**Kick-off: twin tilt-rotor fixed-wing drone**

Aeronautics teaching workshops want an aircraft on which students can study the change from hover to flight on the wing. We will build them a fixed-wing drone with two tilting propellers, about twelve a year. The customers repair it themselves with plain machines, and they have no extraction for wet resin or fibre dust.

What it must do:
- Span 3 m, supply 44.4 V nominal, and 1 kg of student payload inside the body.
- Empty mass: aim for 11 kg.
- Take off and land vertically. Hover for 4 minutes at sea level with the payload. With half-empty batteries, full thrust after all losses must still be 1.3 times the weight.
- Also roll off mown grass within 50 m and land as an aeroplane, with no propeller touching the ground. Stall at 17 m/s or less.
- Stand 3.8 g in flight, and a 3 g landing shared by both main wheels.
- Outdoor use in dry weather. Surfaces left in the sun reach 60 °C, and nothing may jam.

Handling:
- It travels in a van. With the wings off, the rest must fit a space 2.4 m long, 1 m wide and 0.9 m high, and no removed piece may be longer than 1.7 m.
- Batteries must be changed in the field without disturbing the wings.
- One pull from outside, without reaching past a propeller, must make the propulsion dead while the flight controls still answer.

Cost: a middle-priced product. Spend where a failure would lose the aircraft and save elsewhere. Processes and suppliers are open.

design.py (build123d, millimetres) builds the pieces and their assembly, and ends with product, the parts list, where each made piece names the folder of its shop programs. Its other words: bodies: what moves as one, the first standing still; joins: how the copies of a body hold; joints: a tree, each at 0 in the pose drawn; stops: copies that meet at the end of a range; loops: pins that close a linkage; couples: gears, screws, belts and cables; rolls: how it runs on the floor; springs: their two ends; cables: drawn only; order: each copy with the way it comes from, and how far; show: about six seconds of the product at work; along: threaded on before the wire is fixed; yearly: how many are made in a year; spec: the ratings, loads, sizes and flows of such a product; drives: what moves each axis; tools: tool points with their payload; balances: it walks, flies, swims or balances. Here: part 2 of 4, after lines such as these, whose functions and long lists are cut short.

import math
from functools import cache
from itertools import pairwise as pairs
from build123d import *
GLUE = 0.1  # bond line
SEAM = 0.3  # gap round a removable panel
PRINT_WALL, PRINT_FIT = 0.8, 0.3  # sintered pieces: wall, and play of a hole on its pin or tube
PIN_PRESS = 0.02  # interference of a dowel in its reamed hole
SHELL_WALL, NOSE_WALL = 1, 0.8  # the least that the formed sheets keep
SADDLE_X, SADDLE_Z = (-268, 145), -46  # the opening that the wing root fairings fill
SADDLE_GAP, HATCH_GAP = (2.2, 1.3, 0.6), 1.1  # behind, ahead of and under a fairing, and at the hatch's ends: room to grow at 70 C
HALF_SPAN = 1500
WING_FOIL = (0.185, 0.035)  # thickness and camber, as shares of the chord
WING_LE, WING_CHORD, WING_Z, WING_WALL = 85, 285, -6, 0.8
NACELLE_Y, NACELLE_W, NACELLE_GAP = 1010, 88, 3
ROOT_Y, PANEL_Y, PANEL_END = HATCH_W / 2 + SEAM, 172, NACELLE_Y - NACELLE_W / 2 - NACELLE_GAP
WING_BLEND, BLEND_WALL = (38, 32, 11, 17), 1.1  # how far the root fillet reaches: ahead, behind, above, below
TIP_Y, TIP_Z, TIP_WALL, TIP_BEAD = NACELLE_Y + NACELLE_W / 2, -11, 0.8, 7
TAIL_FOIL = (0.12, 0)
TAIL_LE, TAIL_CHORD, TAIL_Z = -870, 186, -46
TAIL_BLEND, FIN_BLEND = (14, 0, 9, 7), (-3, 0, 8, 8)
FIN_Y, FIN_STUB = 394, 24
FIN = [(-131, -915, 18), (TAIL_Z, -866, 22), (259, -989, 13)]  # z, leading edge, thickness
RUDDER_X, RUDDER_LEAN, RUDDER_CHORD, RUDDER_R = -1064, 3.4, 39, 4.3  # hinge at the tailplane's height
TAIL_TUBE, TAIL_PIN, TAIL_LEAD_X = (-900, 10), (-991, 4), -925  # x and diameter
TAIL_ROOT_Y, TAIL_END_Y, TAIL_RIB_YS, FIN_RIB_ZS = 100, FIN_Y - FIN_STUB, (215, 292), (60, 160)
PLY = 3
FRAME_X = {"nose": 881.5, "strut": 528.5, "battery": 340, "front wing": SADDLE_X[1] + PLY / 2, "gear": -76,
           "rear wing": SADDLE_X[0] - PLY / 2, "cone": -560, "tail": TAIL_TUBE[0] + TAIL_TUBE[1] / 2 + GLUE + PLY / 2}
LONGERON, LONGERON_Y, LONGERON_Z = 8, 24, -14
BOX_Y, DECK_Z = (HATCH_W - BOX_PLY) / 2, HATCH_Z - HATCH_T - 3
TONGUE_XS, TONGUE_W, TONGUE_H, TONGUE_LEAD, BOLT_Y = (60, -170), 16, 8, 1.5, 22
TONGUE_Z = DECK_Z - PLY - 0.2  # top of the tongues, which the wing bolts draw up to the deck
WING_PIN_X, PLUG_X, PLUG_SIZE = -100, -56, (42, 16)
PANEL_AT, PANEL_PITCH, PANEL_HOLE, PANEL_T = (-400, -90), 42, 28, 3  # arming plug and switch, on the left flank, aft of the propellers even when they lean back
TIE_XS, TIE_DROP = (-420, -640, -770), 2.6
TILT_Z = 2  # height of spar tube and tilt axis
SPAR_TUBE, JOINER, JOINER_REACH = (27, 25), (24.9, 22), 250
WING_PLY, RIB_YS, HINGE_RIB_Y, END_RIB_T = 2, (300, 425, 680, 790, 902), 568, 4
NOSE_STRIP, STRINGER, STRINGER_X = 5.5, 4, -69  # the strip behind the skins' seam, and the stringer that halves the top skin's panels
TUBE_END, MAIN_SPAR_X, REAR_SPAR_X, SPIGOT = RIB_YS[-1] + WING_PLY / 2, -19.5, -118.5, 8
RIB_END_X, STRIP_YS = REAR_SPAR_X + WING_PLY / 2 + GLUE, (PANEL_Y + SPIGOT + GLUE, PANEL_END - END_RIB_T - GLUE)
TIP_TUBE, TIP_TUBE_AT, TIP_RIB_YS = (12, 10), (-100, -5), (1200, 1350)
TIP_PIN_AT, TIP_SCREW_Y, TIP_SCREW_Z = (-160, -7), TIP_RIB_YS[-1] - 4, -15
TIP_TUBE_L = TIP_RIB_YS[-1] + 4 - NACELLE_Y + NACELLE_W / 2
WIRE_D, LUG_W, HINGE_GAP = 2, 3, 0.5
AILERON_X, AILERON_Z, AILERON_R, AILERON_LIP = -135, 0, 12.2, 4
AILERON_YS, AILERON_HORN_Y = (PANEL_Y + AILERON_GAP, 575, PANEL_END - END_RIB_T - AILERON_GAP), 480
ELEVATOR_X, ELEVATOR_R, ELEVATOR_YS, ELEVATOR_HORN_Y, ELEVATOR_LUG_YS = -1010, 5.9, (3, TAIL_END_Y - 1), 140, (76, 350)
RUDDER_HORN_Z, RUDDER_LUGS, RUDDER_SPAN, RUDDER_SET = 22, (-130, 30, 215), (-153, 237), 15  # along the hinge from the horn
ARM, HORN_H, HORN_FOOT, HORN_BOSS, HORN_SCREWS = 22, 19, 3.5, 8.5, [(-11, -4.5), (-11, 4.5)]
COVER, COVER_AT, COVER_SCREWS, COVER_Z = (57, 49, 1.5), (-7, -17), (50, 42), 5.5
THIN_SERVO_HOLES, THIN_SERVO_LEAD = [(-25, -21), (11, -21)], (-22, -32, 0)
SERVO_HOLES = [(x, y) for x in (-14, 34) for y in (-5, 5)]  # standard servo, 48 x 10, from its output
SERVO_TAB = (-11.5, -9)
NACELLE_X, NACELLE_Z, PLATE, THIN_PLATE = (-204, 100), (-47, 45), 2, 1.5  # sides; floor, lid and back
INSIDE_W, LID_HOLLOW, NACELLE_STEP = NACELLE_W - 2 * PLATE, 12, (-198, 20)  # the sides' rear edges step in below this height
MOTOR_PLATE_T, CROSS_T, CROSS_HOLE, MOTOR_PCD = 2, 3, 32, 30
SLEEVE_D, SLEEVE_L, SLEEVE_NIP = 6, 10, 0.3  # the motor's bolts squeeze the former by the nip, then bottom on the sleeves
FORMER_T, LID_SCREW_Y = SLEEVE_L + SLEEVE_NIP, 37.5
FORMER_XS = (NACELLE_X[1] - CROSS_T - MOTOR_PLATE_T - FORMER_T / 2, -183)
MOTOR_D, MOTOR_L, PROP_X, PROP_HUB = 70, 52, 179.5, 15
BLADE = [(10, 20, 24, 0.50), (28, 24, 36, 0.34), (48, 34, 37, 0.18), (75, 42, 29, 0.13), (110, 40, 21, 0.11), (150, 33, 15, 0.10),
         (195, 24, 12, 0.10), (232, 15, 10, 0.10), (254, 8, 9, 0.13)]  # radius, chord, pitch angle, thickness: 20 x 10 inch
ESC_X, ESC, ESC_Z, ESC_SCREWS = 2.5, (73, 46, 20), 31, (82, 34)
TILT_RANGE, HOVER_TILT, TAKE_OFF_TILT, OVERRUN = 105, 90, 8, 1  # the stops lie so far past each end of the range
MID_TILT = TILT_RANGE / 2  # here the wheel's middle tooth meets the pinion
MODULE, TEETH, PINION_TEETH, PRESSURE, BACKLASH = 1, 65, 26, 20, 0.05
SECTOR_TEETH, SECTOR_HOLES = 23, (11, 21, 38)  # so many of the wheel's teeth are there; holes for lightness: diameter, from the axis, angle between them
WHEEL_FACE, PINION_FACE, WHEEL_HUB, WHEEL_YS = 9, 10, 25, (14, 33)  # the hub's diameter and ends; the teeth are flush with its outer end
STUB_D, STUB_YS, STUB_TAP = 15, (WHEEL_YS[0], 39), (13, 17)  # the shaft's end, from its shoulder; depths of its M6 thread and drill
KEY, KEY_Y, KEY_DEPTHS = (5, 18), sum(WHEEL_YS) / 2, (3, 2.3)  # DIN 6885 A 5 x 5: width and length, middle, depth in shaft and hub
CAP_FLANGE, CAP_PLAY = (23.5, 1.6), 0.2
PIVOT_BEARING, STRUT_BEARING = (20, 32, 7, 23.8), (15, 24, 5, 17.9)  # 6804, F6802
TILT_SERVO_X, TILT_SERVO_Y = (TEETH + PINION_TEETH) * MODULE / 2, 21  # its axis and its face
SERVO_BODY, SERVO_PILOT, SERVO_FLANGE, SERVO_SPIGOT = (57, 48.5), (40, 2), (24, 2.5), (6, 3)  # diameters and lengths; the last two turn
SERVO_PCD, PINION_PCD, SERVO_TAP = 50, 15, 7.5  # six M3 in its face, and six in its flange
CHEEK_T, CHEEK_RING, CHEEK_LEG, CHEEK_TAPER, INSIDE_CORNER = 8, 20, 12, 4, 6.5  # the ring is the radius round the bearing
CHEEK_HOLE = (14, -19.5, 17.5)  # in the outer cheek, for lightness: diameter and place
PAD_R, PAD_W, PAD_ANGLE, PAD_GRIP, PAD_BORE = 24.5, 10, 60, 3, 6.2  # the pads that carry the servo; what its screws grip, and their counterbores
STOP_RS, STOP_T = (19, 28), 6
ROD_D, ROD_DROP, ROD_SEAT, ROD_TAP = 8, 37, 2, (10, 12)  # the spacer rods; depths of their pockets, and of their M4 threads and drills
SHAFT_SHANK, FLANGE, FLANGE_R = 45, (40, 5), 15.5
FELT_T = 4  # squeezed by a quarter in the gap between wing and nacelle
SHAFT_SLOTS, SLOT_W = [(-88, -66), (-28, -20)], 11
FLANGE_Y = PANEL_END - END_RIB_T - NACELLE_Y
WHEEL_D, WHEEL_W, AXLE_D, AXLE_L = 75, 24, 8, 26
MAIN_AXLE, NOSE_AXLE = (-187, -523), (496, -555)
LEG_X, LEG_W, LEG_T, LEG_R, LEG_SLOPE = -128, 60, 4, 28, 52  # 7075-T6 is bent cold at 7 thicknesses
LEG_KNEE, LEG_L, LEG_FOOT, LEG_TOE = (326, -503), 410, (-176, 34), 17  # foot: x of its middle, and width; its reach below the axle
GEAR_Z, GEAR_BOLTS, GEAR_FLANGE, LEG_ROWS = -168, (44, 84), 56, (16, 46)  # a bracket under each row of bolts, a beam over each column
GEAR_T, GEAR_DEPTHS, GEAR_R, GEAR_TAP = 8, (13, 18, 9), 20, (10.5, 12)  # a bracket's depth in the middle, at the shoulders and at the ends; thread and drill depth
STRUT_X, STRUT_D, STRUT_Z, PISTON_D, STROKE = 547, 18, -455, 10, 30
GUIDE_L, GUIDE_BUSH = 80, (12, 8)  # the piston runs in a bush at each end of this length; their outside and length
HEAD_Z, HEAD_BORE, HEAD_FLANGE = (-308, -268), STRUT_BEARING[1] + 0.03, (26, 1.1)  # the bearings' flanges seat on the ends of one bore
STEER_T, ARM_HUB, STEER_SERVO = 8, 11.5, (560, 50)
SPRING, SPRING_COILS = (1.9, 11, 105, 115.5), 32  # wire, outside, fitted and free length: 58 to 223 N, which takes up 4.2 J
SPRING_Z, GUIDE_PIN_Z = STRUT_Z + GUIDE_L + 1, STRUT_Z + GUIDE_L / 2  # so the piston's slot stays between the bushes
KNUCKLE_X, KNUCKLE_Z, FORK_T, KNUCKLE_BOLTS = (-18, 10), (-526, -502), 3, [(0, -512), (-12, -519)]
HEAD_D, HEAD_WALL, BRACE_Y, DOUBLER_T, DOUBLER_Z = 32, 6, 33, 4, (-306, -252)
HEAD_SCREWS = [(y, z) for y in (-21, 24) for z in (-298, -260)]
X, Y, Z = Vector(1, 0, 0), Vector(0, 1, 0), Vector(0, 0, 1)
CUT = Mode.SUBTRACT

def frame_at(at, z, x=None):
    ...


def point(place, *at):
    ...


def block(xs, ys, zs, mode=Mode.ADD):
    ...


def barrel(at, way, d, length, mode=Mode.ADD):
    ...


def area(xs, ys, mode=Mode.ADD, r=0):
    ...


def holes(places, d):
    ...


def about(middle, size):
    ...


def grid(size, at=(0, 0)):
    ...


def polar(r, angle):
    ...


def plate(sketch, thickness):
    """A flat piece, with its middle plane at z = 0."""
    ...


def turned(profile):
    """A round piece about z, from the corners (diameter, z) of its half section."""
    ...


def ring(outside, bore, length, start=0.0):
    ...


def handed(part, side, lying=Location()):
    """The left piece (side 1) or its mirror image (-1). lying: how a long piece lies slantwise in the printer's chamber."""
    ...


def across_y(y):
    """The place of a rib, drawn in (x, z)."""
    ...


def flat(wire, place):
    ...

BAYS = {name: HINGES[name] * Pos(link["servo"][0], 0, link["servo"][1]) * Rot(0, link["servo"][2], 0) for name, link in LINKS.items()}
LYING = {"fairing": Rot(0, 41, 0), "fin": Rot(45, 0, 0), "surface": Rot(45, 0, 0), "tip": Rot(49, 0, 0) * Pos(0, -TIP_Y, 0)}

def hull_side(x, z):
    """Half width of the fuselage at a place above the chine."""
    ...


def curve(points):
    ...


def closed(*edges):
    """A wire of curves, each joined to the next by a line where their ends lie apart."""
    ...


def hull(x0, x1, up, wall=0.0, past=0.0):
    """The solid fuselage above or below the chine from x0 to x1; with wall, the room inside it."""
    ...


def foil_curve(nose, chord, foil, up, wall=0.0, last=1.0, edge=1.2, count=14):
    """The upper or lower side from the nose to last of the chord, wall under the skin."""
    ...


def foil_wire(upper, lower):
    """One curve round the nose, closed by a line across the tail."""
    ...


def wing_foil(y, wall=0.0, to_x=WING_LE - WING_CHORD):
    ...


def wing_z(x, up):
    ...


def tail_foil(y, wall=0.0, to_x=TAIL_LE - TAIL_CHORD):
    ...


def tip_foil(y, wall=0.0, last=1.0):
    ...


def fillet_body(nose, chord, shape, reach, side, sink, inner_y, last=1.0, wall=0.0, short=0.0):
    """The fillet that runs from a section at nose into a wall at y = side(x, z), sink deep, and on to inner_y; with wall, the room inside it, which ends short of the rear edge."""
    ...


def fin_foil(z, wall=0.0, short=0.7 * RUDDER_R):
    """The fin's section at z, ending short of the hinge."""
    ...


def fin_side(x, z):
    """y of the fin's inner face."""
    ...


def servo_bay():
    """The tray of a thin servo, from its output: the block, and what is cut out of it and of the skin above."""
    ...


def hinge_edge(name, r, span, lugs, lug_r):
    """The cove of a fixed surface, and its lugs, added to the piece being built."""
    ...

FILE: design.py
# ---------------------------------------------------------------- wing

def make_root_fairing(side=1):
    x0, x1 = SADDLE_X[0] + SADDLE_GAP[0], SADDLE_X[1] - SADDLE_GAP[1]
    root = (WING_LE, PANEL_Y, WING_Z), WING_CHORD, WING_FOIL, WING_BLEND, hull_side
    inside = hull(x0 - 6, x1 + 6, 1, PRINT_WALL + 0.05, 1)
    with BuildPart() as frame:  # root rib with its tongues and bosses
        with BuildSketch(Plane.XZ.offset(-ROOT_Y)):
            Polygon((x0, 60), (x0, 30), (-190, 22), (-112, -14), (-20, -20), (20, -20), (80, 22), (x1, 32), (x1, 60), align=None)
        extrude(amount=-1.4)
        barrel((0, ROOT_Y, TILT_Z), Y, SPAR_TUBE[0] + 4, 16)
        barrel((WING_PIN_X, ROOT_Y, 0), Y, 11, 22)
        block(about(PLUG_X, PLUG_SIZE[0] + 3), (ROOT_Y, ROOT_Y + 8), about(0, PLUG_SIZE[1] + 3))
        for x in TONGUE_XS:
            with BuildPart() as tongue:
                block(about(x, TONGUE_W), (BOLT_Y - 8, ROOT_Y + 1), (DECK_Z - PLY - TONGUE_H, TONGUE_Z))
                chamfer(tongue.edges().group_by(Axis.Y)[0], TONGUE_LEAD)
        for x in (x0 + 0.8, -170, 60, x1 - 0.8):
            block(about(x, 1.6), (ROOT_Y, 125), (28, 60))
        add(hull(x0 - 4, x1 + 4, 1, SHELL_WALL / 2), mode=Mode.INTERSECT)
    with BuildPart() as p:
        add(hull(x0 - 5, x1 + 5, 1))
        add(fillet_body(*root, 0.7, 30))
        block((x0, x1), (ROOT_Y, 200), (SADDLE_Z + SADDLE_GAP[2], 100), Mode.INTERSECT)
        add(inside, mode=CUT)
        add(Solid.make_loft([wing_foil(y, WING_WALL + GLUE, RIB_END_X) for y in (PANEL_Y - 1, PANEL_Y + SPIGOT)]))
        add(fillet_body(*root, 1.5, 28, 1, BLEND_WALL, 11.5), mode=CUT)
        add(Solid.make_loft([wing_foil(y, 2.2, RIB_END_X + 1.5) for y in (PANEL_Y + 0.4, PANEL_Y + SPIGOT + 1)]), mode=CUT)
        barrel((0, PANEL_Y - 8, TILT_Z), Y, SPAR_TUBE[0] + 4, 8 + SPIGOT)
        barrel((AILERON_X, PANEL_Y - 10, AILERON_Z), Y, 7, 9.5)
        add(frame.part)
        barrel((0, 0, TILT_Z), Y, SPAR_TUBE[0] + PRINT_FIT, 200, CUT)
        barrel((WING_PIN_X, ROOT_Y, 0), Y, 6 + PRINT_FIT, 20, CUT)
        barrel((AILERON_X, PANEL_Y - 8.5, AILERON_Z), Y, WIRE_D + PRINT_FIT, 10, CUT)
        block(about(PLUG_X, PLUG_SIZE[0] + PRINT_FIT), (ROOT_Y, ROOT_Y + 9), about(0, PLUG_SIZE[1] + PRINT_FIT), CUT)
        add(Solid.extrude(lead_way().moved(across_y(PANEL_Y - 3)), Y * 6), mode=CUT)
        for x in TONGUE_XS:
            barrel((x, BOLT_Y, DECK_Z - PLY - TONGUE_H), Z, 5, TONGUE_H, CUT)
    return handed(p.part, side, LYING["fairing"])


def lead_way():
    """The opening for the leads behind the main spar."""
    with BuildSketch() as s:
        area((-104, -32), (-9, 13), r=10.5)
    return s.sketch.face()


def skin_wire(nose, chord, up, wall, last, edge):
    outer, inner = (foil_curve(nose, chord, WING_FOIL, up, w, last, edge) for w in (0, wall))
    return closed(curve(outer), curve(inner[::-1]))


SKIN_L = PANEL_END - PANEL_Y - GLUE
SKIN = Pos(0, PANEL_END - SKIN_L / 2, WING_Z)
SKIN_LAST = (WING_LE - AILERON_X - AILERON_LIP) / WING_CHORD


def wing_skin(up):
    return Solid.make_loft([skin_wire((WING_LE, y, 0), WING_CHORD, up, WING_WALL, SKIN_LAST, 0.5) for y in about(0, SKIN_L)])


def make_top_skin():
    with BuildPart() as p:
        add(wing_skin(1))
    return p.part


def skin_window():
    """Middle and size of the opening for the aileron servo's cover."""
    middle = point(SKIN.inverse() * BAYS["aileron"], *COVER_AT, COVER_Z + 1)
    return (middle.X, middle.Y), (COVER[0] + 2, COVER[1] + 2)


def make_bottom_skin(side=1):
    (x, y), (length, width) = skin_window()
    with BuildPart() as p:
        add(wing_skin(-1))
        with BuildSketch():
            area(about(x, length), about(y, width), r=3)
        extrude(amount=-40, mode=CUT)
    return handed(p.part, side)


def make_servo_frame(side=1):
    tray, room = servo_bay()
    with BuildPart() as p:
        add(tray)
        block(about(COVER_AT[0], COVER[0] + 7), about(COVER_AT[1], COVER[1] + 14), (3, 14))
        add(Solid.make_loft([wing_foil(y, WING_WALL + GLUE, RIB_END_X) for y in about(AILERON_HORN_Y, 200)]).moved(BAYS["aileron"].inverse()), mode=Mode.INTERSECT)
        add(room, mode=CUT)
        block(about(COVER_AT[0], COVER[0] + 2.4), about(COVER_AT[1], COVER[1] + 2.4), (COVER_Z, 16), CUT)
    return handed(p.part, side)


def rib_face(to_x=RIB_END_X):
    return flat(wing_foil(0, WING_WALL + GLUE, to_x), across_y(0))


def nose_strip_corners():
    """Six corners (x, z) just inside the skins, from the upper rear one round the nose."""
    upper, lower = (foil_curve((WING_LE, 0, WING_Z), WING_CHORD, WING_FOIL, up, WING_WALL + GLUE, NOSE_STRIP / WING_CHORD, 0.5, 6) for up in (1, -1))
    corners = [(p.X, p.Z) for p in (upper[6], upper[4], upper[1], lower[1], lower[4], lower[6])]
    rear = min(x for x, _ in corners)
    return [(rear, corners[0][1]), *corners[1:-1], (rear, corners[-1][1])]


def make_nose_strip():
    with BuildSketch() as s:
        Polygon(*nose_strip_corners()[::-1], align=None)
    return plate(s, STRIP_YS[1] - STRIP_YS[0])


def stringer_place():
    """In a rib's sketch: the stringer lies square against the top skin."""
    slope = math.degrees(math.atan((wing_z(STRINGER_X + 1, 1) - wing_z(STRINGER_X - 1, 1)) / 2))
    return Pos(STRINGER_X, wing_z(STRINGER_X, 1)) * Rot(0, 0, slope) * Pos(0, -WING_WALL - GLUE - STRINGER / 2)


def make_stringer():
    with BuildPart() as p:
        Box(STRINGER, STRINGER, STRIP_YS[1] - STRIP_YS[0])
    return p.part


def make_wing_rib(hinge=False):
    with BuildSketch() as s:
        add(rib_face())
        area((nose_strip_corners()[0][0] - GLUE, WING_LE), (-50, 50), CUT)
        with Locations(stringer_place() * Pos(0, 1)):
            Rectangle(STRINGER + 0.4, STRINGER + 2.2, mode=CUT)
        holes([(0, TILT_Z)], SPAR_TUBE[0] + 0.2)
        area(about(MAIN_SPAR_X, WING_PLY + 0.2), (TILT_Z, 50), CUT)
        add(lead_way(), mode=CUT)
        area((24, 64), (-11, 11), CUT, 10.5)
        if hinge:
            area((AILERON_X, RIB_END_X + 2), about(AILERON_Z, 8))
            with Locations((AILERON_X, AILERON_Z)):
                Circle(4)
            holes([(AILERON_X, AILERON_Z)], WIRE_D + 0.2)
    return plate(s, LUG_W if hinge else WING_PLY)


FLANGE_SCREWS = [polar(FLANGE_R, 45 + 90 * k) for k in range(4)]


def make_end_rib():
    lip = AILERON_X + AILERON_LIP - SEAM
    with BuildSketch() as s:
        add(rib_face(lip - 3))
        Polygon((lip, wing_z(lip, 1)), (WING_LE - WING_CHORD + 3, WING_Z + 1.4), (WING_LE - WING_CHORD + 3, WING_Z - 0.6), (lip, wing_z(lip, -1)), align=None)
        holes([(0, TILT_Z)], 23.2)
        with Locations((0, TILT_Z)), PolarLocations(FLANGE_R, len(FLANGE_SCREWS), MID_TILT - 45):
            Circle(1.7, mode=CUT)
        holes([(AILERON_X, AILERON_Z)], WIRE_D + 0.2)
    return plate(s, END_RIB_T)


BAY_YS = [(a + b) / 2 for a, b in pairs(sorted((PANEL_Y + SPIGOT, HINGE_RIB_Y, *RIB_YS)))]


def spar_heights(x):
    return [f(wing_z(v, up) for v in about(x, WING_PLY)) - up * (WING_WALL + 0.13) for up, f in ((-1, max), (1, min))]


def make_main_spar():
    low, high = spar_heights(MAIN_SPAR_X)
    with BuildSketch() as s:
        area((PANEL_Y + SPIGOT + GLUE, TUBE_END), (low, high))
        for y in (*RIB_YS, HINGE_RIB_Y):
            area(about(y, (LUG_W if y == HINGE_RIB_Y else WING_PLY) + 0.2), (low, TILT_Z), CUT)
        with Locations(*[(y, TILT_Z) for y in BAY_YS]):
            SlotOverall(80, 20, mode=CUT)
    return plate(s, WING_PLY)


def make_rear_spar():
    with BuildSketch() as s:
        area((PANEL_Y + GLUE, PANEL_END - END_RIB_T), spar_heights(REAR_SPAR_X))
        area(about(HINGE_RIB_Y, LUG_W + 0.2), about(AILERON_Z, 8.2), CUT)
        with Locations(*[(y, 1) for y in BAY_YS]):
            SlotOverall(84, 12, mode=CUT)
    return plate(s, WING_PLY)


def make_tip(side=1):
    """The tip panel, with the bead round its root. It slides on its tube and pin, and one screw from below keeps it there."""
    y, (x, z) = TIP_Y + TIP_BEAD, TIP_TUBE_AT
    with BuildPart() as room:  # ribs, and sleeves for the tip tube
        add(Solid.make_loft([tip_foil(v, TIP_WALL, 0.98) for v in (TIP_Y + 1.3, HALF_SPAN - 1)], True))
        for rib in TIP_RIB_YS:
            block((-300, 100), about(rib, 1), about(TIP_Z, 80), CUT)
            barrel((x, rib - 3, z), Y, TIP_TUBE[0] + 3, 6, CUT)
            for dx in (-36, 24):
                barrel((x + dx, rib - 1, z - 2), Y, 14, 2)
        barrel((x, TIP_Y, z), Y, TIP_TUBE[0] + 4, 16, CUT)
        barrel((TIP_PIN_AT[0], TIP_Y, TIP_PIN_AT[1]), Y, 9, 12, CUT)
        barrel((x, TIP_SCREW_Y, -40), Z, 9, 80, CUT)
        barrel((x, TIP_SCREW_Y - 6, z), Y, TIP_TUBE[0] + 3, 10, CUT)
        barrel((0, TIP_Y, TILT_Z), Y, 22, 4)
    with BuildPart() as p:
        add(Solid.make_loft([tip_foil(TIP_Y + GLUE, -5), tip_foil(TIP_Y + 2.5, -1.8), tip_foil(y), tip_foil(HALF_SPAN)], True))
        add(room.part, mode=CUT)
        barrel((x, TIP_Y, z), Y, TIP_TUBE[0] + PRINT_FIT, TIP_RIB_YS[-1] + 5 - TIP_Y, CUT)
        barrel((TIP_PIN_AT[0], TIP_Y, TIP_PIN_AT[1]), Y, 4 + PRINT_FIT, 10, CUT)
        for way, d, length in ((-Z, 6.2, 10), (Z, 3.3, z - TIP_SCREW_Z), (Z, 2.3, 26)):
            barrel((x, TIP_SCREW_Y, TIP_SCREW_Z), way, d, length, CUT)
    return handed(p.part, side, LYING["tip"])


# ---------------------------------------------------------------- tail

def make_tailplane(side=1):
    lip = ELEVATOR_X + 0.7 * ELEVATOR_R
    fuselage = lambda gap: [hull(ELEVATOR_X - 5, TAIL_LE + 30, up, -gap, 3) for up in (1, -1)]
    tray, bay = (s.moved(BAYS["elevator"]) for s in servo_bay())
    root, last = ((TAIL_LE, TAIL_ROOT_Y, TAIL_Z), TAIL_CHORD, TAIL_FOIL, TAIL_BLEND, hull_side, 4, 30), (TAIL_LE - lip) / TAIL_CHORD
    with BuildPart() as room:
        add(Solid.make_loft([tail_foil(y, PRINT_WALL, ELEVATOR_X + ELEVATOR_R + 2) for y in (45, TAIL_END_Y + 1)]))
        add(fillet_body(*root, last, BLEND_WALL, 5))
        add(fuselage(2)[0], mode=CUT)
        for y in TAIL_RIB_YS:
            block((-1100, -800), about(y, 1.2), about(TAIL_Z, 40), CUT)
        barrel((TAIL_TUBE[0], 40, TAIL_Z), Y, TAIL_TUBE[1] + 3, 45, CUT)
        barrel((TAIL_PIN[0], 40, TAIL_Z), Y, TAIL_PIN[1] + 3, 45, CUT)
        add(tray, mode=CUT)
    with BuildPart() as p:
        add(fillet_body(*root, last))
        add(Solid.make_loft([tail_foil(y, 0, lip) for y in (TAIL_ROOT_Y, TAIL_END_Y - GLUE)]))
        add(fuselage(0.15)[0], mode=CUT)
        block((-1100, -800), (0, 50), about(TAIL_Z, 80), CUT)
        add(room.part, mode=CUT)
        add(bay, mode=CUT)
        barrel((TAIL_TUBE[0], 0, TAIL_Z), Y, TAIL_TUBE[1] + PRINT_FIT, 400, CUT)
        barrel((TAIL_PIN[0], 0, TAIL_Z), Y, TAIL_PIN[1] + PRINT_FIT, 90, CUT)
        barrel((TAIL_LEAD_X, 0, TAIL_Z), Y, 9, 100, CUT)
        barrel((TAIL_LEAD_X, TAIL_RIB_YS[0] - 2, TAIL_Z), Y, 12, 200, CUT)
        along = lambda ys: [ELEVATOR_HORN_Y - y for y in ys]
        hinge_edge("elevator", ELEVATOR_R, along((TAIL_END_Y, 0)), along(ELEVATOR_LUG_YS), 2.3)
    return handed(p.part, side)

def make_fin(side=1):
    tray, bay = (s.moved(BAYS["rudder"]) for s in servo_bay())
    rear = ELEVATOR_X + ELEVATOR_R + 2.2
    with BuildPart() as room:
        add(Solid.make_loft([fin_foil(z, PRINT_WALL, RUDDER_R + 2) for z in (FIN[0][0] + 1, FIN[1][0], FIN[2][0] - 1)], True))
        for z in FIN_RIB_ZS:
            block((-1100, -800), about(FIN_Y, 40), about(z, 1.2), CUT)
            barrel((-1020, FIN_Y, z - 1), Z, 8, 2)
        add(Solid.make_loft([tail_foil(y, 2.1, rear + 1.2) for y in (TAIL_END_Y - SPIGOT - 1, FIN_Y + 1)]))
        add(Solid.make_loft([tail_foil(y, 1.1, -1040) for y in (TAIL_END_Y + 1.4, FIN_Y)]))
        barrel((TAIL_TUBE[0], TAIL_END_Y, TAIL_Z), Y, TAIL_TUBE[1] + 3, 40, CUT)
        barrel((ELEVATOR_X, TAIL_END_Y, TAIL_Z), Y, WIRE_D + 3, 40, CUT)
        block(about(TAIL_TUBE[0], 1.4), (TAIL_END_Y, FIN_Y + 20), about(TAIL_Z, 22), CUT)
        add(tray, mode=CUT)
    with BuildPart() as p:
        add(Solid.make_loft([fin_foil(z) for z, _, _ in FIN], True))
        add(fillet_body((TAIL_LE, TAIL_END_Y, TAIL_Z), TAIL_CHORD, TAIL_FOIL, FIN_BLEND, fin_side, 0.6, FIN_Y + 0.5))
        add(Solid.make_loft([tail_foil(y, PRINT_WALL + GLUE, rear) for y in (TAIL_END_Y - SPIGOT, TAIL_END_Y + 0.5)]))
        add(room.part, mode=CUT)
        add(bay, mode=CUT)
        barrel((TAIL_TUBE[0], 0, TAIL_Z), Y, TAIL_TUBE[1] + PRINT_FIT, FIN_Y + 5, CUT)
        barrel((ELEVATOR_X, TAIL_END_Y - 1, TAIL_Z), Y, WIRE_D + PRINT_FIT, 40, CUT)  # the elevator's wire draws out here
        hinge_edge("rudder", RUDDER_R, (RUDDER_SPAN[0] - 5, RUDDER_SPAN[1] + 5), RUDDER_LUGS, 2.1)
    return handed(p.part, side, LYING["fin"])


# ---------------------------------------------------------------- nacelle

INSIDE_Z = (NACELLE_Z[0] + THIN_PLATE, NACELLE_Z[1] - THIN_PLATE)
CROSS_SCREWS, MOTOR_SCREWS = grid((2 * CROSS_HOLE, 2 * CROSS_HOLE)), [polar(MOTOR_PCD / 2, 90 * k) for k in range(4)]
LID_SCREWS = [(x, y) for x in FORMER_XS for y in (-LID_SCREW_Y, LID_SCREW_Y)]


def make_nacelle_side():
    """Bonded to its cheek and located on the heads of the cheek's screws, which seat on metal."""
    with BuildSketch() as s:
        area(NACELLE_X, (NACELLE_Z[0], INSIDE_Z[1]))
        area((NACELLE_X[0], NACELLE_STEP[0]), (NACELLE_Z[0], NACELLE_STEP[1]), CUT)
        holes([(0, TILT_Z)], 29)
        holes([(x, TILT_Z + z) for x, z in CHEEK_SCREWS], 7.9)
        holes([(TILT_SERVO_X + x, TILT_Z + z) for x, z in PAD_SCREWS], 3)  # a key reaches the tilt servo's screws here
        holes([TIP_TUBE_AT], TIP_TUBE[0] + 0.2)
        holes([TIP_PIN_AT], 4.2)
    return plate(s, PLATE)


def make_nacelle_floor():
    with BuildSketch() as s:
        area((NACELLE_STEP[0], NACELLE_X[1]), about(0, INSIDE_W))
        with Locations(*[(-145, y) for y in (-22, 0, 22)]):  # cooling air leaves here
            SlotOverall(48, 10, mode=CUT)
    return plate(s, THIN_PLATE)


def make_nacelle_lid():
    with BuildSketch() as s:
        area(NACELLE_X, about(0, NACELLE_W))
        with Locations((NACELLE_X[0], 0)):
            Ellipse(LID_HOLLOW, NACELLE_W / 2 - 8, mode=CUT)
        area(about(ESC_X, ESC[0] + 0.6), about(0, ESC[1] + 0.6), CUT)
        holes(grid(ESC_SCREWS, (ESC_X, 0)), 3.4)
        holes(LID_SCREWS, 2.4)
    return plate(s, THIN_PLATE)


def make_nacelle_former():
    with BuildPart() as p:
        with BuildSketch():
            area(about(0, INSIDE_W), INSIDE_Z)
            with BuildSketch(mode=CUT):
                area(about(0, INSIDE_W - 4), (INSIDE_Z[0] + 2, INSIDE_Z[1] - 2))
                for y, z in CROSS_SCREWS:
                    area(about(1.125 * y, 20), about(1.14 * z, 21), CUT, 5)
            holes(CROSS_SCREWS, SLEEVE_D + 0.2)  # for the bonded sleeves
        extrude(amount=FORMER_T / 2, both=True)
        for y in (-LID_SCREW_Y, LID_SCREW_Y):
            barrel((y, INSIDE_Z[1], 0), -Y, 1.7, 8.5, CUT)
    return p.part


def make_nacelle_back():
    with BuildSketch() as s:
        area(about(0, INSIDE_W), INSIDE_Z)
        with Locations(*[(0, z) for z in (-18, 0, 18)]):
            SlotOverall(52, 10, mode=CUT)
    return plate(s, THIN_PLATE)


def make_motor_plate():
    with BuildSketch() as s:
        area(about(0, INSIDE_W - 2 * GLUE), (INSIDE_Z[0] + GLUE, INSIDE_Z[1] - 0.2), r=1)
        Circle(31, mode=CUT)
        holes(CROSS_SCREWS, 4.5)
    return plate(s, MOTOR_PLATE_T)


def make_motor_cross():
    with BuildSketch() as s:
        Circle(22)
        for angle in (45, -45):
            SlotCenterToCenter(2 * math.hypot(CROSS_HOLE, CROSS_HOLE), 13, angle)
        Circle(7, mode=CUT)
        holes([*CROSS_SCREWS, *MOTOR_SCREWS], 4.5)
    return plate(s, CROSS_T)


# ---------------------------------------------------------------- tilt gear

CHEEK_SCREWS = [(side * (CHEEK_RING - CHEEK_LEG / 2), -ROD_DROP) for side in (-1, 1)]
PIVOT_SEAT, PILOT_SEAT = (PIVOT_BEARING[1] + 0.02, PIVOT_BEARING[2]), SERVO_PILOT[0] + 0.02  # H7
SERVO_TAPS, PINION_SCREWS = ([polar(pcd / 2, 60 * k) for k in range(6)] for pcd in (SERVO_PCD, PINION_PCD))
PAD_SCREWS, PAD_DEPTH = [(x, y) for x, y in SERVO_TAPS if abs(y) > GLUE], INSIDE_W / 2 - TILT_SERVO_Y
SECTOR_ANGLE = 180 * SECTOR_TEETH / TEETH  # to each side of the middle tooth
STOP_ANGLE = 180 - SECTOR_ANGLE - MID_TILT - OVERRUN  # of the stops' faces, from aft


def cheek_outline(outer=False):
    """The ring round the bearing, with a leg to each spacer rod. The outer cheek reaches on toward -x, in a fork round the servo's pilot."""
    r, foot, gap = CHEEK_RING, -ROD_DROP - CHEEK_LEG / 2, 2 * (CHEEK_RING - CHEEK_LEG)
    with BuildSketch() as s:
        Circle(r)
        area((-r, r), (foot, 0))
        if outer:
            x, y = polar(PAD_R + PAD_W / 2, 90 - CHEEK_TAPER)
            edge = [(-TILT_SERVO_X, 0), (x - TILT_SERVO_X, y), (r, y - (r + TILT_SERVO_X - x) * math.tan(math.radians(CHEEK_TAPER)))]
            Polygon(*[(x, -y) for x, y in edge], *edge[:0:-1], align=None)
            add(pad_outlines())
            holes([(-TILT_SERVO_X, 0)], 2 * PAD_R - PAD_W)
            fillet([v for v in s.vertices() if abs(v.X + r) < GLUE and v.Y > foot + GLUE], INSIDE_CORNER)
            fillet(s.vertices().group_by(Axis.X)[-1].sort_by(Axis.Y)[-1], 2)
        with Locations((0, foot)):
            SlotOverall(2 * (-foot - r), gap, 90, mode=CUT)
        fillet(s.vertices().group_by(Axis.Y)[0], CHEEK_LEG / 3)
    return s.sketch


def pad_outlines():
    with BuildSketch() as s:
        for middle in (90, -90):
            SlotArc(Edge.make_circle(PAD_R, Plane((-TILT_SERVO_X, 0, 0)), *about(middle, PAD_ANGLE)), PAD_W)
    return s.sketch


def stop_outlines():
    """At each end of the tilt a flank of the sector wheel lands flat on one of them."""
    with BuildSketch() as s:
        with Locations(Rot(0, 0, STOP_ANGLE)):
            area(STOP_RS, (-STOP_T, 0), r=0.5)
        mirror(about=Plane.XZ)
    return s.sketch


def make_cheek(outer=False):
    """The bearing's seat opens to z = 0, the face that lies on the nacelle's side."""
    seat, depth = PIVOT_SEAT
    with BuildPart() as p:
        extrude(cheek_outline(outer), CHEEK_T, dir=-Z)
        with BuildSketch():
            Circle(seat / 2 - 1.5)
            with Locations(*CHEEK_SCREWS):
                Circle(2.25)
        extrude(amount=-CHEEK_T, mode=CUT)
        add(turned([(0, 0), (seat + 0.6, 0), (seat, -0.3), (seat, -depth), (0, -depth)]), mode=CUT)
        for x, y in CHEEK_SCREWS:
            add(turned([(0, 0), (ROD_D + 0.6, 0), (ROD_D, 0.3), (ROD_D, ROD_SEAT), (0, ROD_SEAT)]).moved(Pos(x, y, -CHEEK_T)), mode=CUT)
    return p.part


def make_outer_cheek(side=1):
    """Carries the tilt servo on two pads, and both stops; x runs aft. The seats of bearing and pilot are bored together."""
    d, x, y = CHEEK_HOLE
    with BuildPart() as p:
        add(make_cheek(True))
        for outlines in (pad_outlines(), stop_outlines()):
            extrude(outlines.moved(Pos(0, 0, -CHEEK_T)), PAD_DEPTH - CHEEK_T, dir=-Z)
        for way in (-1, 1):
            barrel((x, way * y, 0), -Z, d, CHEEK_T, CUT)
            barrel((-TILT_SERVO_X, way * SERVO_PCD / 2, 0), -Z, PAD_BORE, PAD_DEPTH, CUT)
        for x, y in PAD_SCREWS:
            barrel((x - TILT_SERVO_X, y, 0), -Z, PAD_BORE, PAD_DEPTH - PAD_GRIP, CUT)
            barrel((x - TILT_SERVO_X, y, 0), -Z, 3.4, PAD_DEPTH, CUT)
        pilot = turned([(0, 0), (PILOT_SEAT + 1, 0), (PILOT_SEAT, 0.5), (PILOT_SEAT, PAD_DEPTH), (0, PAD_DEPTH)])
        add(pilot.moved(Pos(-TILT_SERVO_X, 0, -PAD_DEPTH)), mode=CUT)
    return handed(p.part, side)


ROD_L = INSIDE_W - 2 * (CHEEK_T - ROD_SEAT)
ROD_END = [(ROD_D - 0.84, 0), (ROD_D - 0.04, 0.4), (ROD_D - 0.04, ROD_SEAT + 1), (ROD_D, ROD_SEAT + 1)]


def make_spacer_rod():
    """Two of them tie the cheeks together, and set their bearings in line."""
    thread_end, drill_end = ROD_TAP
    end = [(0, drill_end), (3.3, drill_end), (3.3, thread_end), (4, thread_end), (4, 0), *ROD_END]
    return turned([*end, *((d, ROD_L - z) for d, z in end[::-1])])


def tooth_gap(teeth):
    """One gap of a spur gear, on x: involute flanks over a rounded root."""
    r = teeth * MODULE / 2
    base = r * math.cos(math.radians(PRESSURE))
    involute = lambda v: math.tan(a := math.acos(min(base / v, 1))) - a
    half = lambda v: math.degrees(math.pi / (2 * teeth) + BACKLASH / (2 * r) + involute(v) - involute(r))
    radii = [r + MODULE * f for f in (-1, -0.7, -0.3, 0.2, 0.7, 1.2)]
    upper, lower = ([polar(v, way * half(v)) for v in radii] for way in (1, -1))
    with BuildSketch() as s:
        with BuildLine():
            Spline(upper)
            Line(upper[-1], lower[-1])
            Spline(lower[::-1])
            ThreePointArc(lower[0], (r - 1.25 * MODULE, 0), upper[0])
        make_face()
    return s.sketch


PINION_D, PINION_BORE, PINION_EDGE = (PINION_TEETH + 2) * MODULE, SERVO_SPIGOT[0], 0.4


def make_pinion():
    """z = 0 lies on the servo's flange, whose spigot centres it."""
    with BuildPart() as p:
        add(ring(PINION_D, PINION_BORE, PINION_FACE))
        rims = p.edges().filter_by(GeomType.CIRCLE).group_by(SortBy.RADIUS)
        chamfer([*rims[-1], rims[0].sort_by(Axis.Z)[0]], PINION_EDGE)
        with BuildSketch():
            with PolarLocations(0, PINION_TEETH):
                add(tooth_gap(PINION_TEETH))
            with Locations(*PINION_SCREWS):
                Circle(1.6)
        extrude(amount=PINION_FACE, mode=CUT)
    return p.part


KEYWAY = (KEY[0] + 0.02, STUB_D / 2 + KEY_DEPTHS[1])  # width, and reach from the axis
WHEEL_BORE, WHEEL_L = STUB_D + 0.01, WHEEL_YS[1] - WHEEL_YS[0]
WHEEL_HOLES = [polar(SECTOR_HOLES[1], 180 + k * SECTOR_HOLES[2]) for k in (-1, 0, 1)]


def sector_outline():
    with BuildSketch() as s:
        with BuildLine():
            rim = CenterArc((0, 0), (TEETH + 2) * MODULE / 2, 180 - SECTOR_ANGLE, 2 * SECTOR_ANGLE)
            Polyline(rim @ 1, (0, 0), rim @ 0)
        make_face()
        Circle(WHEEL_HUB / 2)
        fillet([v for v in s.vertices() if v.X < 0 and math.hypot(v.X, v.Y) < WHEEL_HUB], INSIDE_CORNER)
    return s.sketch


def make_sector_wheel():
    """Stands still on the pivot shaft, and the pinion walks round it. The hub's end at z = 0 seats on the shaft's shoulder; the keyway faces x."""
    with BuildPart() as p:
        with BuildSketch(Plane.XY.offset(-WHEEL_L)):
            add(sector_outline())
            with PolarLocations(0, SECTOR_TEETH + 1, 180 - SECTOR_ANGLE, 2 * SECTOR_ANGLE, endpoint=True):
                add(tooth_gap(TEETH), mode=CUT)
            holes(WHEEL_HOLES, SECTOR_HOLES[0])
        extrude(amount=WHEEL_FACE)
        barrel((0, 0, 0), -Z, WHEEL_HUB, WHEEL_L)
        add(turned([(0, 0), (WHEEL_BORE + 1, 0), (WHEEL_BORE, -0.5), (WHEEL_BORE, -WHEEL_L), (0, -WHEEL_L)]), mode=CUT)
        block((0, KEYWAY[1]), about(0, KEYWAY[0]), (-WHEEL_L, 0), CUT)
    return p.part


CAP_YS, CAP_BORE = (WHEEL_YS[1], INSIDE_W / 2 + CAP_PLAY + CAP_FLANGE[1]), (STUB_D + 0.02, STUB_YS[1] + 1)  # the bore's diameter and floor


def cap_outside():
    (y0, y1), (flange, thick), journal = CAP_YS, CAP_FLANGE, PIVOT_BEARING[0] - 0.02
    return [(journal - 0.8, y0), (journal, y0 + 0.4), (journal, y1 - thick), (flange, y1 - thick), (flange, y1)]


def make_shaft_cap():
    """Its screw clamps the sector wheel against the shaft's shoulder. It carries the outer bearing, and its flange keeps the nacelle on."""
    (y0, y1), (bore, floor) = CAP_YS, CAP_BORE
    return turned([*cap_outside(), (6.6, y1), (6.6, floor), (bore, floor), (bore, y0 + 0.3), (bore + 0.6, y0)])


SHAFT_Z = (TUBE_END - SHAFT_SHANK - NACELLE_Y, STUB_YS[1])
SHAFT_BORES, SHAFT_STEP, SHAFT_FLOOR, SHAFT_BODY = (22, 15), FLANGE_Y - FLANGE[1] - 4, STUB_YS[0] - 3, 26


def shaft_outside():
    (z0, z1), step, shank, journal = SHAFT_Z, TUBE_END - NACELLE_Y, SPAR_TUBE[1] - 0.1, PIVOT_BEARING[0] - 0.02
    stub, shoulder = STUB_D - 0.01, STUB_YS[0]
    return [(shank - 1, z0), (shank, z0 + 0.5), (shank, step), (SHAFT_BODY, step), (SHAFT_BODY, FLANGE_Y - FLANGE[1]), (FLANGE[0], FLANGE_Y - FLANGE[1]),
            (FLANGE[0], FLANGE_Y), (23, FLANGE_Y), (23, -INSIDE_W / 2), (journal, -INSIDE_W / 2), (journal, shoulder - 0.4), (journal - 0.8, shoulder),
            (stub, shoulder), (stub, z1 - 1), (stub - 2, z1)]


def make_pivot_shaft():
    """z runs outboard from the nacelle's middle; the slots for the leads and the key face -x. The key stands low enough to pass the inner bearing."""
    (z0, z1), (wide, narrow) = SHAFT_Z, SHAFT_BORES
    with BuildPart() as p:
        add(turned([*shaft_outside(), (0, z1), (0, SHAFT_FLOOR), (narrow, SHAFT_FLOOR), (narrow, SHAFT_STEP), (wide, SHAFT_STEP), (wide, z0)]))
        for d, depth in zip((6, 5), STUB_TAP):
            barrel((0, 0, z1), -Z, d, depth, CUT)
        add(make_key(), mode=CUT)
        with BuildSketch(Plane.ZY):
            for a, b in SHAFT_SLOTS:
                with Locations(((a + b) / 2, 0)):
                    SlotCenterToCenter(b - a, SLOT_W)
        extrude(amount=20, dir=-X, mode=CUT)
        for x, y in FLANGE_SCREWS:
            barrel((x, y, FLANGE_Y - FLANGE[1]), Z, 3, FLANGE[1], CUT)
    return p.part


def make_felt_ring():
    with BuildSketch() as s:
        Circle(23.5)
        Circle(19.5, mode=CUT)
    return plate(s, FELT_T)


# ---------------------------------------------------------------- landing gear

LEG_WAY, LEG_IN = Vector(0, *polar(1, -LEG_SLOPE)), Vector(0, *polar(1, -LEG_SLOPE - 90))
LEG = frame_at(Vector(LEG_X, *LEG_KNEE) - LEG_WAY * LEG_L, LEG_IN, LEG_WAY)
LEG_BEND = 90 - LEG_SLOPE
LEG_SETBACK = (LEG_R + LEG_T) * math.tan(math.radians(LEG_BEND / 2))
FOOT_AXLE, FOOT_L = LEG_KNEE[1] - MAIN_AXLE[1] - LEG_SETBACK, LEG_KNEE[1] - MAIN_AXLE[1] - LEG_SETBACK + LEG_TOE
LEG_BOLTS = [(s, y) for s in LEG_ROWS for y in about(0, GEAR_BOLTS[0])]


def leg_blade():
    """The straight part of a main leg: x runs down from its root, y forward."""
    foot, root = about(LEG_FOOT[0] - LEG_X, LEG_FOOT[1]), about(0, LEG_W)
    return [(LEG_L - LEG_SETBACK, foot[1]), (95, root[1]), (0, root[1]), (0, root[0]), (95, root[0]), (LEG_L - LEG_SETBACK, foot[0])]


def make_main_leg(side=1):
    knee, foot = LEG_L - LEG_SETBACK, about(LEG_FOOT[0] - LEG_X, LEG_FOOT[1])
    with BuildSketch() as tab:
        area((0, FOOT_L), foot)
        fillet(tab.vertices().group_by(Axis.X)[-1], 5)
        holes([(FOOT_AXLE, MAIN_AXLE[0] - LEG_X)], 5.3)
    with BuildPart() as p:
        with BuildSketch():
            with BuildLine():
                Polyline(leg_blade(), close=True)
            make_face()
            holes(LEG_BOLTS, 4.5)
        extrude(amount=LEG_T, dir=Z)
        fold = Axis((knee, 0, LEG_T + LEG_R), -Y)
        revolve(p.faces().sort_by(Axis.X)[-1], fold, LEG_BEND)
        add(Solid.extrude(tab.face().moved(Pos(knee, 0, 0)), Z * LEG_T).rotate(fold, LEG_BEND))
    return handed(p.part, side)


GEAR_CORNER = (point(LEG, 0, 0, LEG_T).Z - GEAR_Z) / -LEG_WAY.Z  # along the leg, where its inner face meets the brackets' top


def gear_outline():
    """In (y, z), with the top at z = 0."""
    middle, shoulder, end = GEAR_DEPTHS
    under = lambda s, depth: Vector(point(LEG, s, 0, LEG_T + depth).Y, point(LEG, s, 0, LEG_T + depth).Z - GEAR_Z)
    knee = under(GEAR_CORNER + shoulder * math.tan(math.radians(LEG_SLOPE / 2)), shoulder)
    half = [under(GEAR_CORNER, 0), under(GEAR_FLANGE, 0), under(GEAR_FLANGE, end), knee, Vector(GEAR_BOLTS[1] / 2 - 6, -shoulder), Vector(12, -middle)]
    with BuildSketch() as s:
        with BuildLine():
            Polyline([*half, *(Vector(-p.X, p.Y) for p in half[::-1])], close=True)
        make_face()
        for corner, r in zip(half, (3, 1, 3, GEAR_R / 2, GEAR_R, GEAR_R)):
            fillet([v for v in s.vertices() if math.dist((abs(v.X), v.Y), (corner.X, corner.Y)) < GLUE], r)
    return s


def gear_taps():
    """Mouth and direction of each M4 hole in a bracket's edge; those for the legs go through."""
    flank = [point(LEG, s, 0, LEG_T) for s in LEG_ROWS]
    return ([((y, 0, 0), -Y) for y in about(0, GEAR_BOLTS[1])],
            [((side * p.Y, p.Z - GEAR_Z, 0), Vector(side * LEG_IN.Y, LEG_IN.Z, 0)) for p in flank for side in (-1, 1)])


def make_gear_bracket():
    """An arch, cut flat from plate and not bent. Two of them carry both legs."""
    top, flanks = gear_taps()
    with BuildPart() as p:
        add(plate(gear_outline(), GEAR_T))
        for at, way in top:
            for d, depth in zip((4, 3.3), GEAR_TAP):
                barrel(at, way, d, depth, CUT)
        for at, way in flanks:
            barrel(at, way, 4, GEAR_TAP[1], CUT)
            barrel(at, way, 3.3, GEAR_DEPTHS[1], CUT)
    return p.part


def make_axle_bush():
    return ring(AXLE_D, 5.2, AXLE_L)


STEER_Z = HEAD_Z[1] + STEER_T  # top of both steering arms
STEER_PLACE = Pos(*STEER_SERVO, STEER_Z - 6)


def make_steering_head():
    """From the strut's axis."""
    wall, (z0, z1), shelf = FRAME_X["strut"] + PLY / 2 - STRUT_X, HEAD_Z, STEER_Z - 6 + SERVO_TAB[0]
    x, y = STEER_SERVO[0] - STRUT_X, STEER_SERVO[1]
    with BuildPart() as p:
        block((wall, wall + HEAD_WALL), (-28, 31), (z0, z1 + 16))
        block((wall, wall + 3), (0, y + 14), (z0, shelf))
        barrel((0, 0, z0), Z, HEAD_D, z1 - z0)
        block((wall, 0), about(0, HEAD_D), HEAD_Z)
        block((wall, x + 39), about(y, 28), (shelf - 7, shelf))
        for dx, dy in SERVO_HOLES:
            barrel((x + dx, y + dy, shelf), -Z, 6.6, 11.5)
        with BuildSketch(Plane.XZ.offset(12 - y)):
            Polygon((wall, z0), (x + 30, shelf - 6), (wall, shelf - 6), align=None)
        extrude(amount=2)
        block((x - 10.4, x + 30.4), about(y, 20.8), (z0, shelf), CUT)
        lip, low, high = HEAD_FLANGE[0] + 1, z0 + HEAD_FLANGE[1], z1 - HEAD_FLANGE[1]
        add(turned([(0, z0), (lip, z0), (lip, low), (HEAD_BORE + 0.6, low), (HEAD_BORE, low + 0.3), (HEAD_BORE, high - 0.3), (HEAD_BORE + 0.6, high),
                    (lip, high), (lip, z1 + 16), (0, z1 + 16)]), mode=CUT)
        for dx, dy in SERVO_HOLES:
            barrel((x + dx, y + dy, shelf), -Z, 2.3, 12, CUT)
        for at in HEAD_SCREWS:
            barrel((wall, *at), X, 4.5, HEAD_WALL, CUT)
    return p.part


def strut_outside():
    journal = STRUT_BEARING[0] - 0.02
    return [(STRUT_D - 1, STRUT_Z), (STRUT_D, STRUT_Z + 0.5), (STRUT_D, HEAD_Z[0] - 1), (STRUT_D - 1, HEAD_Z[0]),
            (journal, HEAD_Z[0]), (journal, STEER_Z + 0.5), (journal - 1, STEER_Z + 1)]


STRUT_BORE, STEER_PIN_Z = GUIDE_BUSH[0] - 0.5, STEER_Z - STEER_T / 2
PLUG_Z = (SPRING_Z + SPRING[2], STEER_Z + 1)


def make_strut():
    seat, shoulder = GUIDE_BUSH[0], STRUT_Z + GUIDE_L
    with BuildPart() as p:
        add(turned([*strut_outside(), (STRUT_BORE, STEER_Z + 1), (STRUT_BORE, shoulder), (seat, shoulder), (seat, STRUT_Z + 0.5), (seat + 1, STRUT_Z)]))
        for z in (GUIDE_PIN_Z, STEER_PIN_Z):
            barrel((0, -10, z), Y, 3 - PIN_PRESS, 20, CUT)
    return p.part


def plug_outside():
    (z0, z1), d = PLUG_Z, STRUT_BORE - 0.1
    return [(d - 1, z0), (d, z0 + 0.5), (d, z1)]


def make_spring_plug():
    """The spring's upper seat; the steering arm's pin goes through it."""
    with BuildPart() as p:
        add(turned([(0, PLUG_Z[0]), *plug_outside(), (0, PLUG_Z[1])]))
        barrel((0, -10, STEER_PIN_Z), Y, 3.2, 20, CUT)
    return p.part


def piston_outside():
    z0, z1 = KNUCKLE_Z[0], SPRING_Z
    return [(PISTON_D - 1, z0), (PISTON_D, z0 + 0.5), (PISTON_D, z1 - 0.3), (PISTON_D - 0.6, z1)]


def make_piston():
    with BuildPart() as p:
        add(turned([(0, KNUCKLE_Z[0]), *piston_outside(), (0, SPRING_Z)]))
        with BuildSketch(Plane.XZ):
            with Locations((0, GUIDE_PIN_Z - STROKE / 2)):
                SlotCenterToCenter(STROKE - 0.1, 3.1, 90)
            with Locations(KNUCKLE_BOLTS[0]):
                Circle(2.05)
        extrude(amount=PISTON_D, both=True, mode=CUT)
    return p.part


def make_strut_spring():
    wire, outside, fitted, _ = SPRING
    return ring(outside, outside - 2 * wire, fitted)


def knuckle_outline():
    with BuildSketch() as s:
        area(KNUCKLE_X, about(0, AXLE_L), r=3)
    return s.sketch


def make_knuckle():
    with BuildPart() as p:
        extrude(knuckle_outline().moved(Pos(0, 0, KNUCKLE_Z[0])), KNUCKLE_Z[1] - KNUCKLE_Z[0], dir=Z)
        barrel((0, 0, KNUCKLE_Z[0]), Z, PISTON_D + 0.03, 30, CUT)
        for x, z in KNUCKLE_BOLTS:
            barrel((x, -20, z), Y, 4.1, 40, CUT)
    return p.part


def make_fork_plate():
    axle = (NOSE_AXLE[0] - STRUT_X, NOSE_AXLE[1])
    with BuildSketch() as s:
        front, top = KNUCKLE_X[1] + 3, KNUCKLE_Z[1] - 1
        Polygon((front, top), (KNUCKLE_X[0] + 3, top), (axle[0] - 13, axle[1] + 1), (axle[0] - 1, axle[1] - 13), (front, KNUCKLE_Z[0] - 2), align=None)
        fillet(s.vertices(), 7)
        holes([axle], 5.3)
        holes(KNUCKLE_BOLTS, 4.3)
        holes([(-29, -536)], 11)
    return plate(s, FORK_T)


def steering_arm_outline():
    with BuildSketch() as s:
        with BuildLine():
            ThreePointArc(polar(ARM_HUB, 70), (-ARM_HUB, 0), polar(ARM_HUB, -70))
            end = [Vector(ARM, 0) + Vector(polar(4, a)) for a in (-70, 0, 70)]
            Line(polar(ARM_HUB, -70), end[0])
            ThreePointArc(*end)
            Line(end[2], polar(ARM_HUB, 70))
        make_face()
    return s.sketch


def make_steering_arm():
    with BuildPart() as p:
        extrude(steering_arm_outline(), STEER_T - 0.4, dir=-Z)
        barrel((0, 0, 0), -Z, STRUT_BEARING[0], STEER_T, CUT)
        barrel((ARM, 0, 0), -Z, 2, STEER_T, CUT)
        barrel((0, -12, -STEER_T / 2), Y, 3, 24, CUT)
    return p.part


# ---------------------------------------------------------------- bought pieces

SOCKET_HEADS = {2: (3.8, 2), 3: (5.5, 3), 4: (7, 4), 5: (8.5, 5)}
BUTTON_HEADS = {3: (5.7, 1.65), 4: (7.6, 2.2), 5: (9.5, 2.75), 6: (10.5, 3.3)}
TAPPING_HEADS = {2.2: (4.2, 1.83), 2.9: (5.5, 2.41)}
LOCK_NUTS = {2: (4, 1.6, 2.2), 4: (7, 3.2, 5), 5: (8, 4.7, 6.2), 10: (16, 8.4, 11.4)}


def screw(head, shank, key):
    with BuildPart() as p:
        add(turned([*shank, *head, (0, head[-1][1])]))
        with BuildSketch(Plane.XY.offset(head[-1][1])):
            RegularPolygon(key / 2, 6, major_radius=False)
        extrude(amount=-0.55 * head[-1][1], mode=CUT)
    return p.part


def plain_shank(d, length):
    return [(0, -length), (0.76 * d, -length), (d, 0.12 * d - length), (d, 0)]


@cache
def make_socket_screw(d, length):
    dk, k = SOCKET_HEADS[d]
    return screw([(dk, 0), (dk, 0.9 * k), (0.9 * dk, k)], plain_shank(d, length), 0.75 * d)


@cache
def make_button_screw(d, length):
    dk, k = BUTTON_HEADS[d]
    return screw([(dk, 0), (dk, 0.15 * k), (0.9 * dk, 0.4 * k), (0.42 * dk, k)], plain_shank(d, length), 0.6 * d)


@cache
def make_tapping_screw(d, length):
    dk, k = TAPPING_HEADS[d]
    return screw([(dk, 0), (dk, 0.58 * k), (0.66 * dk, k)], [(0, -length), (0.2 * d, -length), (d, 0.8 * d - length), (d, 0)], 0.7 * d)


def hexagon(across, height, bore):
    with BuildPart() as p:
        with BuildSketch():
            RegularPolygon(across / 2, 6, major_radius=False)
            Circle(bore / 2, mode=CUT)
        extrude(amount=height)
    return p.part


@cache
def make_lock_nut(d):
    across, body, height = LOCK_NUTS[d]
    with BuildPart() as p:
        add(hexagon(across, body, d))
        add(turned([(d, body), (0.94 * across, body), (0.8 * across, height), (d, height)]))
    return p.part


def make_dowel(d, length):
    return turned([(0, 0), (0.8 * d, 0), (d, 0.1 * d), (d, length - 0.1 * d), (0.8 * d, length), (0, length)])


def make_key():
    """In its seat on the pivot shaft."""
    with BuildPart() as p:
        with BuildSketch(Plane.ZY.offset(STUB_D / 2 - KEY_DEPTHS[0])):
            with Locations((KEY_Y, 0)):
                SlotOverall(KEY[1], KEY[0])
        extrude(amount=KEY[0])
    return p.part


def make_thumb_screw():
    return turned([*plain_shank(4, 10), (8, 0), (8, 6), (16, 6), (16, 9.5), (0, 9.5)])


def make_toggle_switch():
    with BuildPart() as p:
        block((-6.5, 6.5), (-4, 4), (-13, -PANEL_T))
        block((-5, 5), (-0.4, 0.4), (-18, -13))
        add(turned([(0, -PANEL_T), (6, -PANEL_T), (6, 5), (2.7, 5), (3.2, 13.5), (2, 14.7), (0, 14.7)]))
    return p.part


def make_rod(length):
    return turned([*plain_shank(3, length), (0, 0)])


def make_bearing_ring(bearing, outer):
    bore, outside, width, split = bearing
    return ring(outside, split + 0.1, width) if outer else ring(split, bore, width)


def make_flanged_ring():
    (_, outside, width, split), (flange, thick) = STRUT_BEARING, HEAD_FLANGE
    return turned([(split + 0.1, 0), (flange, 0), (flange, thick), (outside, thick), (outside, width), (split + 0.1, width)])


def make_tip_tube():
    """Its hole for the tip's screw comes ready drilled; the tip is drilled to match, on a jig."""
    with BuildPart() as p:
        add(ring(*TIP_TUBE, TIP_TUBE_L))
        barrel((0, -TIP_TUBE[0], TIP_SCREW_Y - NACELLE_Y + NACELLE_W / 2), Y, 3.1, 2 * TIP_TUBE[0], CUT)
    return p.part

def make_grommet(k):
    """Lines a slot of the pivot shaft: the one in the wing (0) or in the nacelle (1)."""
    (a, b), outside = SHAFT_SLOTS[k], (SHAFT_BODY, PIVOT_BEARING[0])[k]
    with BuildPart() as p:
        with BuildSketch(Plane.ZY):
            with Locations(((a + b) / 2, 0)):
                SlotCenterToCenter(b - a, SLOT_W)
                SlotCenterToCenter(b - a, SLOT_W - 1.6, mode=CUT)
        extrude(amount=20, dir=-X)
        add(ring(outside + 1.6, SHAFT_BORES[k] - 1.6, b - a + 2 * SLOT_W, a - SLOT_W), mode=Mode.INTERSECT)
    return p.part


def make_cable_tie():
    """Round a longeron and the two leads under it."""
    half = LONGERON / 2
    with BuildSketch() as s:
        area(about(0, LONGERON + 2), (-half - TIE_DROP - 1, half + 1), r=1)
        area((half, half + 4), (-half, 0))
        area(about(0, LONGERON), (-half - TIE_DROP, half), CUT)
    return plate(s, 2.5)


def make_motor_stator():
    with BuildPart() as p:
        add(turned([(0, 0), (56, 0), (64, 6), (58, 6), (58, 42), (10.1, 42), (10.1, 10), (0, 10)]))
        for x, y in MOTOR_SCREWS:
            barrel((x, y, 0), Z, 4, 9, CUT)
    return p.part


PROP_SEAT, STUD_END = PROP_X - PROP_HUB / 2 - NACELLE_X[1], 114


def make_motor_rotor():
    with BuildPart() as p:
        add(turned([(0, 12), (10, 12), (10, 43), (59, 43), (59, 7), (MOTOR_D, 7), (MOTOR_D, MOTOR_L - 3), (MOTOR_D - 4, MOTOR_L), (MOTOR_D - 9, MOTOR_L),
                    (MOTOR_D - 11, MOTOR_L - 2), (32, MOTOR_L), (32, MOTOR_L + 4), (26, MOTOR_L + 5), (26, PROP_SEAT), (10, PROP_SEAT), (10, STUD_END - 1), (8, STUD_END), (0, STUD_END)]))
        with Locations((0, 0, 45)), PolarLocations(33, 10):  # cooling slots
            Box(10, 12, 3.5, mode=CUT)
        with Locations((0, 0, 48)), PolarLocations(22.5, 5):
            Cylinder(5, 12, mode=CUT)
    return p.part


def make_propeller(side=1):
    """The left one turns right-handed about its thrust, z."""
    def section(r, chord, pitch, thick):
        halves = (foil_curve((0.42 * chord, 0, 0), chord, (thick, 0.03), up, 0, 1, 0.25, 6) for up in (1, -1))
        c, s = polar(1, pitch)
        return foil_wire(*([Vector(r, p.X * c - p.Z * s, p.X * s + p.Z * c) for p in half] for half in halves))

    blade = Solid.make_loft([section(*r) for r in BLADE])
    with BuildPart() as p:
        Cylinder(16, PROP_HUB)
        add([blade, blade.rotate(Axis.Z, 180)])
        for up in (-1, 1):
            barrel((0, 0, up * PROP_HUB / 2), up * Z, 31, 10, CUT)
        Cylinder(5.03, PROP_HUB, mode=CUT)
    return handed(p.part, side)


def make_speed_controller():
    length, width, height = ESC
    ear = INSIDE_Z[1] - ESC_Z
    with BuildPart() as p:
        block(about(0, length), about(0, width), (0, height - 3))
        with Locations((0, 0, height - 1.5)), GridLocations(7.4, 0, 9, 1):
            Box(3.6, width - 5, 3)
        block(about(0, ESC_SCREWS[0] + 9), about(0, width - 4), (ear - 4, ear))
        for x, y in grid(ESC_SCREWS):
            barrel((x, y, ear - 4), Z, 3, 4, CUT)
    return p.part


def make_servo_case():
    """A standard servo, 40 x 20, from the top face at its output."""
    with BuildPart() as p:
        with BuildSketch():
            area((-10, 30), (-10, 10), r=2)
        extrude(amount=-38)
        with BuildSketch(Plane.XY.offset(SERVO_TAB[0])):
            area((-17, 37), (-9, 9), r=2)
            holes(SERVO_HOLES, 3.4)
        extrude(amount=SERVO_TAB[1] - SERVO_TAB[0])
        barrel((0, 0, 0), -Z, 6.1, 8, CUT)
    return p.part


def make_servo_arm():
    with BuildPart() as p:
        barrel((0, 0, -7.9), Z, 6, 13.9)
        with BuildSketch(Plane.XY.offset(3)):
            Circle(6)
            with Locations((ARM / 2, 0)):
                SlotCenterToCenter(ARM, 7)
            holes([(ARM, 0)], 2)
        extrude(amount=3)
    return p.part


def make_tilt_servo():
    """From its face."""
    (d, length), (pilot, height), room = SERVO_BODY, SERVO_PILOT, SERVO_FLANGE[0] + 0.1
    with BuildPart() as p:
        add(turned([(0, -length), (d - 2, -length), (d, 1 - length), (d, 0), (pilot, 0), (pilot, height - 0.5), (pilot - 1, height), (room, height), (room, -8), (0, -8)]))
        for x, y in SERVO_TAPS:
            barrel((x, y, 0), -Z, 3, SERVO_TAP, CUT)
    return p.part


def make_tilt_servo_output():
    (d, top), spigot, end = SERVO_FLANGE, SERVO_SPIGOT[0] - 0.02, SERVO_FLANGE[1] + SERVO_SPIGOT[1]
    with BuildPart() as p:
        add(turned([(0, -7.9), (d, -7.9), (d, top), (spigot, top), (spigot, end - 0.5), (spigot - 1, end), (0, end)]))
        for x, y in PINION_SCREWS:
            barrel((x, y, top), -Z, 3, SERVO_TAP, CUT)
    return p.part


def make_thin_servo():
    with BuildPart() as p:
        block((-22, 8), (-38.5, -3.5), (-5, 5))
        for x, y in THIN_SERVO_HOLES:
            block(about(x, 6), about(y, 10), (-1, 1))
            barrel((x, y, -1), Z, 2.4, 2, CUT)
        barrel((0, -3.5, 0), -Y, 5.1, 7, CUT)
    return p.part
